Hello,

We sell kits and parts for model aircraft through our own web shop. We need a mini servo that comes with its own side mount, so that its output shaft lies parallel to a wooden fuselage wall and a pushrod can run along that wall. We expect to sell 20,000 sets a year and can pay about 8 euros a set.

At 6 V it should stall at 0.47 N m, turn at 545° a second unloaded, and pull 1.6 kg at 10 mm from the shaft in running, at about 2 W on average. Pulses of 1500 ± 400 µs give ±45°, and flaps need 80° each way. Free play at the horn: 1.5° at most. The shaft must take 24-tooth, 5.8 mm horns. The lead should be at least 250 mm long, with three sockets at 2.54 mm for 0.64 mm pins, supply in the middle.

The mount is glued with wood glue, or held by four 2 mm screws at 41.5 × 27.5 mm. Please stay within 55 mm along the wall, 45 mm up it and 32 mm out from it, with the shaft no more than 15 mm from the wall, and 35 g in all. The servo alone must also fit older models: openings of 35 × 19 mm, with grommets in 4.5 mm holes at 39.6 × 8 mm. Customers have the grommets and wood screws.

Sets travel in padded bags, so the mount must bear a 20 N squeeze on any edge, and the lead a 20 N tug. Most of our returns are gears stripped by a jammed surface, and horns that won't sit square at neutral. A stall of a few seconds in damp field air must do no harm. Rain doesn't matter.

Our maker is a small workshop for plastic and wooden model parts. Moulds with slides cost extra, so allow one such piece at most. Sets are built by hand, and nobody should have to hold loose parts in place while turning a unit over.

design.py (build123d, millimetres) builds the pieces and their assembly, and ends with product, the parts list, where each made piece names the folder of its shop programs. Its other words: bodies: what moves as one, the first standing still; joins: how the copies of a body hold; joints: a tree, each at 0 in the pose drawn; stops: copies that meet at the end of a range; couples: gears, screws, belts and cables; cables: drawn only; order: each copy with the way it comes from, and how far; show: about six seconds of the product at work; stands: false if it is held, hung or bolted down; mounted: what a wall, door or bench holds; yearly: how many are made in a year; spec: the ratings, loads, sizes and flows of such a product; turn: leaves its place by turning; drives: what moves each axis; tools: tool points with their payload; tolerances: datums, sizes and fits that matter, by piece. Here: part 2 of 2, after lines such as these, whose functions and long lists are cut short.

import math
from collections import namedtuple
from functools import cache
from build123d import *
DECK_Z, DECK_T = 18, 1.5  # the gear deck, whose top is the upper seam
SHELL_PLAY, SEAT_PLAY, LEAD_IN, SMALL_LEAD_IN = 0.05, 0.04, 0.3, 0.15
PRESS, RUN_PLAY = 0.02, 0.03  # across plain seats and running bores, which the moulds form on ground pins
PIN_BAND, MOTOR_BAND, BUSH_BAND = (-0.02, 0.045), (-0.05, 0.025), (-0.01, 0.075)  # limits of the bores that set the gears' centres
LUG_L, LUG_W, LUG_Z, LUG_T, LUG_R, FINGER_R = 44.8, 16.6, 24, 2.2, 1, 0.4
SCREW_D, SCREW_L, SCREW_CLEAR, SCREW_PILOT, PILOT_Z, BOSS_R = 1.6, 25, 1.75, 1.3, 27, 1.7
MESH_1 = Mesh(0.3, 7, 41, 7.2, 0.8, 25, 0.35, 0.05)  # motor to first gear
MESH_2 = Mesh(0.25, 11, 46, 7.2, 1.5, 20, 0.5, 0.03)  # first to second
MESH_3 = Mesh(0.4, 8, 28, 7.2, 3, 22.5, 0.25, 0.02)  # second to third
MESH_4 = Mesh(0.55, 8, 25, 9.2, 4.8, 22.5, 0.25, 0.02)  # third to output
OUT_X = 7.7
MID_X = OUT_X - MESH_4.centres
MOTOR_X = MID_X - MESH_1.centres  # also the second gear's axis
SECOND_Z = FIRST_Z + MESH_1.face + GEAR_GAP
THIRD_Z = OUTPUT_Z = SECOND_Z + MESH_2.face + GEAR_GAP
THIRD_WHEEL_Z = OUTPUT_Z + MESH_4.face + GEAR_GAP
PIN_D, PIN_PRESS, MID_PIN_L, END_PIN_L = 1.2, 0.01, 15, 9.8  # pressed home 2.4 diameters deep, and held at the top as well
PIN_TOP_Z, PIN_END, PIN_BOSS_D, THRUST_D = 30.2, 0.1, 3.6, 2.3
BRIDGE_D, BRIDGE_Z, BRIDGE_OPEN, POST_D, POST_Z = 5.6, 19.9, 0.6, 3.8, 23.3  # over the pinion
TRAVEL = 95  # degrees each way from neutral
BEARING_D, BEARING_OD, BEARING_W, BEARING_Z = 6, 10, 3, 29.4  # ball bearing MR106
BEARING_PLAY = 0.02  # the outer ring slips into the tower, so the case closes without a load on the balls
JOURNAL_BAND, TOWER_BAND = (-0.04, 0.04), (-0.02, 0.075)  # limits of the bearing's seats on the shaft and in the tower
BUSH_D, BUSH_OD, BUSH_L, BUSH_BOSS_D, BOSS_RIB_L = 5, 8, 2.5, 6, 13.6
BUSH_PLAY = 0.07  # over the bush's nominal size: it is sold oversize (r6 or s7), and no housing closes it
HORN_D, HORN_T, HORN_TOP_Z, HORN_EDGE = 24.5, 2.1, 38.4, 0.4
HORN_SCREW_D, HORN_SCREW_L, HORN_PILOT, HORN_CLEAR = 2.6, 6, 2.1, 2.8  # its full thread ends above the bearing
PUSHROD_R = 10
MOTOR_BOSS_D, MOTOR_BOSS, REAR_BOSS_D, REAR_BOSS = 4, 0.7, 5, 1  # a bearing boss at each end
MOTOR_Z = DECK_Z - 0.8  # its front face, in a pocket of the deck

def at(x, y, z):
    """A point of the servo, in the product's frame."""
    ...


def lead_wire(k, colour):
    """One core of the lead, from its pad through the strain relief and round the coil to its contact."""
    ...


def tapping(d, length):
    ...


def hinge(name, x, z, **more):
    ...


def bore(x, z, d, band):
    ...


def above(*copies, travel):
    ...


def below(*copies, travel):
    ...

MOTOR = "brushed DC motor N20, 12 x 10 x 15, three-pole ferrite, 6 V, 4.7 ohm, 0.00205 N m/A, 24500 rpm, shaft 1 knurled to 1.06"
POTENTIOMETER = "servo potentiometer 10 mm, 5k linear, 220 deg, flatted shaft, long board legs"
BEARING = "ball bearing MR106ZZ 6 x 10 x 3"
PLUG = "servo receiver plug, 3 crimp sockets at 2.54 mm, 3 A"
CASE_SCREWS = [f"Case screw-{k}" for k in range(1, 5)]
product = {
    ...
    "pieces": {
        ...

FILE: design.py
        "Tray": {"folder": "tray", "material": "plywood", "finish": "#d29a4c plywood"},
        "Gusset": {"folder": "gusset", "material": "plywood", "finish": "#ecdcc0 plywood"},
        "Top case": {"folder": "top_case", "material": "PA6-GF30", "finish": "black plastic"},
        "Middle case": {"folder": "middle_case", "material": "PA6-GF30", "finish": "black plastic"},
        "Bottom cover": {"folder": "bottom_cover", "material": "PA6-GF30", "finish": "black plastic"},
        "Label": {"folder": "label", "material": "PET", "finish": "#b4b2b0 plastic"},
        "Pinion": {"folder": "pinion", "material": "brass C360", "finish": "brass"},
        "First gear": {"folder": "first_gear", "material": "PA6-GF30", "finish": "white plastic"},
        "Second gear": {"folder": "second_gear", "material": "PA6-GF30", "finish": "white plastic"},
        "Third gear": {"folder": "third_gear", "material": "PA6-GF30", "finish": "white plastic"},
        "Output gear": {"folder": "output_gear", "material": "PA6-GF30", "finish": "white plastic"},
        "Drive key": {"folder": "drive_key", "material": "PA6", "finish": "white plastic"},
        "Horn": {"folder": "horn", "material": "PA6", "finish": "#f0eef0 plastic"},
        "Board": {"folder": "board", "material": "FR4", "finish": "green plastic"},
        "Strain relief": {"folder": "strain_relief", "material": "rubber", "finish": "black rubber"},
        "Motor": {"bought": MOTOR, "material": "steel", "finish": "zinc steel", "grams": 5},
        "Motor cap": {"bought": MOTOR, "material": "PA6-GF30", "finish": "#d8d2c4 plastic", "grams": 0.5},
        "Motor shaft": {"bought": MOTOR, "material": "steel", "finish": "steel", "grams": 0.1},
        "Potentiometer": {"bought": POTENTIOMETER, "material": "PBT-GF30", "finish": "black plastic", "grams": 1},
        "Potentiometer shaft": {"bought": POTENTIOMETER, "material": "brass", "finish": "brass", "grams": 0.4},
        "Bearing inner ring": {"bought": BEARING, "material": "bearing steel 100Cr6", "finish": "steel", "grams": 0.25},
        "Bearing outer ring": {"bought": BEARING, "material": "bearing steel 100Cr6", "finish": "steel", "grams": 0.5},
        "Bush": {"bought": f"sintered bronze bush {BUSH_D} x {BUSH_OD} x {BUSH_L}", "material": "sintered bronze, oil-soaked", "finish": "bronze", "grams": 0.5},
        "Middle pin": {"bought": f"hardened and ground steel pin {PIN_D} h6 x {MID_PIN_L}", "material": "hardened steel, 60 HRC", "finish": "ground steel", "grams": 0.13},
        "End pin": {"bought": f"hardened and ground steel pin {PIN_D} h6 x {END_PIN_L}", "material": "hardened steel, 60 HRC", "finish": "ground steel", "grams": 0.08},
        "Case screw": {"bought": f"TAPPING {SCREW_D}x{SCREW_L}", "finish": "nickel"},
        "Horn screw": {"bought": f"binding head tapping screw {HORN_SCREW_D} x {HORN_SCREW_L}, cross recess", "material": "steel", "finish": "blackened steel", "grams": 0.4,
                       "threads": tapping(HORN_SCREW_D, HORN_SCREW_L)},
        "Plug": {"bought": PLUG, "material": "PBT-GF30", "finish": "black plastic", "grams": 0.25},
        "Plug contact": {"bought": PLUG, "material": "phosphor bronze", "finish": "gold", "grams": 0.07},
    },
    "bodies": {
        "frame": ["Base plate-1"],
        "output": ["Output gear-1", "Horn-1", "Horn screw-1", "Bearing inner ring-1", "Drive key-1", "Potentiometer shaft-1"],
        "third gear": ["Third gear-1"],
        "second gear": ["Second gear-1"],
        "first gear": ["First gear-1"],
        "rotor": ["Motor shaft-1", "Pinion-1"],
    },
    "joins": [
        ["Tray-1", "Base plate-1", "glue"],
        *[[f"Gusset-{k}", plate, "glue"] for k in (1, 2) for plate in ("Base plate-1", "Tray-1")],
        ["Top case-1", "Tray-1", "rests"],  # to drive a load it is centred in the window and screwed down by its lugs
        ["Label-1", "Top case-1", "glue"],
        ["Motor-1", "Middle case-1", "glue"],
        ["Board-1", "Motor cap-1", "solder"],
        ["Board-1", "Potentiometer-1", "solder"],
        ["Pinion-1", "Motor shaft-1", "press"],  # on the knurl
        ["Bush-1", "Middle case-1", "press"],  # on crush ribs
        ["Middle pin-1", "Middle case-1", "press"],
        ["End pin-1", "Middle case-1", "press"],
        ["Bearing inner ring-1", "Output gear-1", "press"],
        ["Horn-1", "Output gear-1", "press"],  # on the spline, by hand
    ],
    "joints": [
        hinge("output", OUT_X, BEARING_Z, range=[-TRAVEL, TRAVEL]),
        hinge("third gear", MID_X, THIRD_WHEEL_Z),
        hinge("second gear", MOTOR_X, THIRD_WHEEL_Z),
        hinge("first gear", MID_X, SECOND_Z),
        hinge("rotor", MOTOR_X, MOTOR_Z),
    ],
    "stops": [{"joint": "output", "at": end, "between": ["Output gear-1", "Top case-1"]} for end in (-TRAVEL, TRAVEL)],
    "couples": [
        {"follows": "third gear", "drive": "output", "ratio": -MESH_4.wheel / MESH_4.pinion, "between": ["Third gear-1", "Output gear-1"]},
        {"follows": "second gear", "drive": "third gear", "ratio": -MESH_3.wheel / MESH_3.pinion, "between": ["Second gear-1", "Third gear-1"]},
        {"follows": "first gear", "drive": "second gear", "ratio": -MESH_2.wheel / MESH_2.pinion, "between": ["First gear-1", "Second gear-1"]},
        {"follows": "rotor", "drive": "first gear", "ratio": -MESH_1.wheel / MESH_1.pinion, "between": ["Pinion-1", "First gear-1"]},
    ],
    # At 6 V, motor, bridge and lead (5 ohm) draw 1.2 A stalled: 0.00246 N m x 268 x 0.92 at each mesh = 0.47 N m.
    # Unloaded, at 0.15 A: 24500 rpm / 268 = 60 degrees in 0.11 s.
    "drives": [{"joint": "output", "by": ["Motor-1", "Motor shaft-1"], "rated": 0.16, "peak": 0.47, "speed": 545, "brake": False}],
    "tools": [{"on": "Horn-1", "at": at(OUT_X + PUSHROD_R, 0, HORN_TOP_Z), "payload_kg": 1.6}],
    # Supply: 4.8 to 6 V from the receiver, 5 mA idle, 0.15 A unloaded, 1.2 A stalled; red and black cores to J1.
    # Reference: 3.3 V, 5 mA, from the regulator U2, for the controller U1, its converter and the potentiometer alike.
    # Command: pulses of 1500 +- 400 us for +- 45 degrees on the yellow core, through R5 to U1; a longer pulse turns the horn clockwise.
    # Motor: bridge Q1 to Q4 (12 A), switched by U1, the upper two through Q5 and Q6; its tags are soldered into the board at M1.
    # Position: the 5k potentiometer RV1, whose legs are soldered into the board; its wiper goes to U1.
    # There is no brake, fan or stop button: the bridge goes off when the pulses end.
    "cables": [lead_wire(-1, "black plastic"), lead_wire(0, "#d8232a plastic"), lead_wire(1, "#f4c020 plastic")],
    "order": [
        {"put": ["Base plate-1"]},
        {"put": ["Tray-1"], "from": [0, -1, 0], "travel": 15},
        {"put": ["Gusset-1"], "from": [-1, 0, 0], "travel": 10},
        {"put": ["Gusset-2"], "from": [1, 0, 0], "travel": 10},
        # All soldering is done here, from the board's open underside: motor, potentiometer, and the lead with its strain relief on it
        {"group": "electrics", "steps": [
            {"put": ["Motor-1", "Motor cap-1", "Motor shaft-1"]},
            above("Pinion-1", travel=5),
            below("Board-1", travel=5),
            above("Potentiometer-1", "Potentiometer shaft-1", travel=22),
        ]},
        {"group": "deck", "steps": [
            {"put": ["Middle case-1"]},
            above("Bush-1", travel=6),
            {"put": ["First gear-1"], "from": [0, -1, 0], "travel": 16},
            above("Middle pin-1", "End pin-1", travel=12),  # an anvil through the motor's bore backs the end pin's post
        ]},
        # The servo is stacked upright in a nest that is open under the screws; nothing is turned over
        {"group": "servo", "steps": [
            {"put": ["Bottom cover-1"]},
            above("@electrics", travel=8),
            above("Strain relief-1", travel=8),
            above("@deck", travel=28),
            above("Second gear-1", travel=24),
            above("Drive key-1", travel=12),
            above("Output gear-1", travel=20),
            above("Third gear-1", travel=28),
            above("Bearing inner ring-1", "Bearing outer ring-1", travel=30),  # pressed by its inner ring
            above("Top case-1", travel=52),
            below(*CASE_SCREWS, travel=72),
            above("Label-1", travel=60),
            above("Horn-1", travel=60),
            above("Horn screw-1", travel=72),
        ]},
        # The servo goes in tipped, strain relief first, and swings down onto its lugs
        {"put": ["@servo"], "turn": {"at": at(LUG_L / 2, 0, LUG_Z), "axis": [0, 1, 0], "angle": 16}, "path": [[3.4, 0, 12], [-2, 0, 1], [-6, 0, 6], [0, 0, 90]]},
        # The plug comes crimped to the lead, and goes through the tray's window ahead of the servo
        above("Plug-1", "Plug contact-1", "Plug contact-2", "Plug contact-3", travel=10),
    ],
    "show": [
        {"move": {"output": 45}, "seconds": 0.8},
        {"move": {"output": -45}, "seconds": 1.2},
        {"move": {"output": 90}, "seconds": 1.4},
        {"move": {"output": -90}, "seconds": 1.8},
        {"move": {"output": 0}, "seconds": 1},
    ],
    "tolerances": {
        "Middle case": {"features": [bore(MID_X, DECK_Z - 1, PIN_D - PIN_PRESS, PIN_BAND), bore(MOTOR_X, POST_Z - 1, PIN_D - PIN_PRESS, PIN_BAND),
                                     bore(MOTOR_X, MOTOR_Z + LEAD_IN, MOTOR_BOSS_D + BEARING_PLAY, MOTOR_BAND)]},
        "Top case": {"features": [*[bore(x, PIN_TOP_Z - LEAD_IN, PIN_D, PIN_BAND) for x in (MID_X, MOTOR_X)],
                                  bore(OUT_X, BEARING_Z + BEARING_W / 2, BEARING_OD + BEARING_PLAY, TOWER_BAND)]},
        **{f"{name} gear": {"features": [bore(0, z, PIN_D + RUN_PLAY, PIN_BAND)]}
           for name, z in (("First", 1), ("Second", THIRD_WHEEL_Z - SECOND_Z), ("Third", 1))},
        "Output gear": {"features": [bore(0, BUSH_L / 2, BUSH_OD + BUSH_PLAY, BUSH_BAND),
                                     {"at": [(BEARING_D + PRESS) / 2, 0, BEARING_Z + BEARING_W / 2 - OUTPUT_Z], "size": list(JOURNAL_BAND)}]},
    },
    "stands": False,
    "mounted": ["Base plate-1"],  # screwed on before the servo goes in, whose strain relief covers one hole
    "spec": {
        "grams": 31,  # the servo's 27 g, and an estimate of 4 g for the bracket
        "volts": 6,
        "watts": 2,
        "loads": [{"joint": "output", "newton_metres": 0.47},
                  {"on": "Horn-1", "newtons": 47, "way": [1, 0, 0], "at": at(OUT_X, -PUSHROD_R, HORN_TOP_Z)}],
        "work": [{"drive": "rotor", "by": "motor", "out": "output", "travel": 2 * TRAVEL, "newtons": 470, "rated": 2.46}],
    },
}
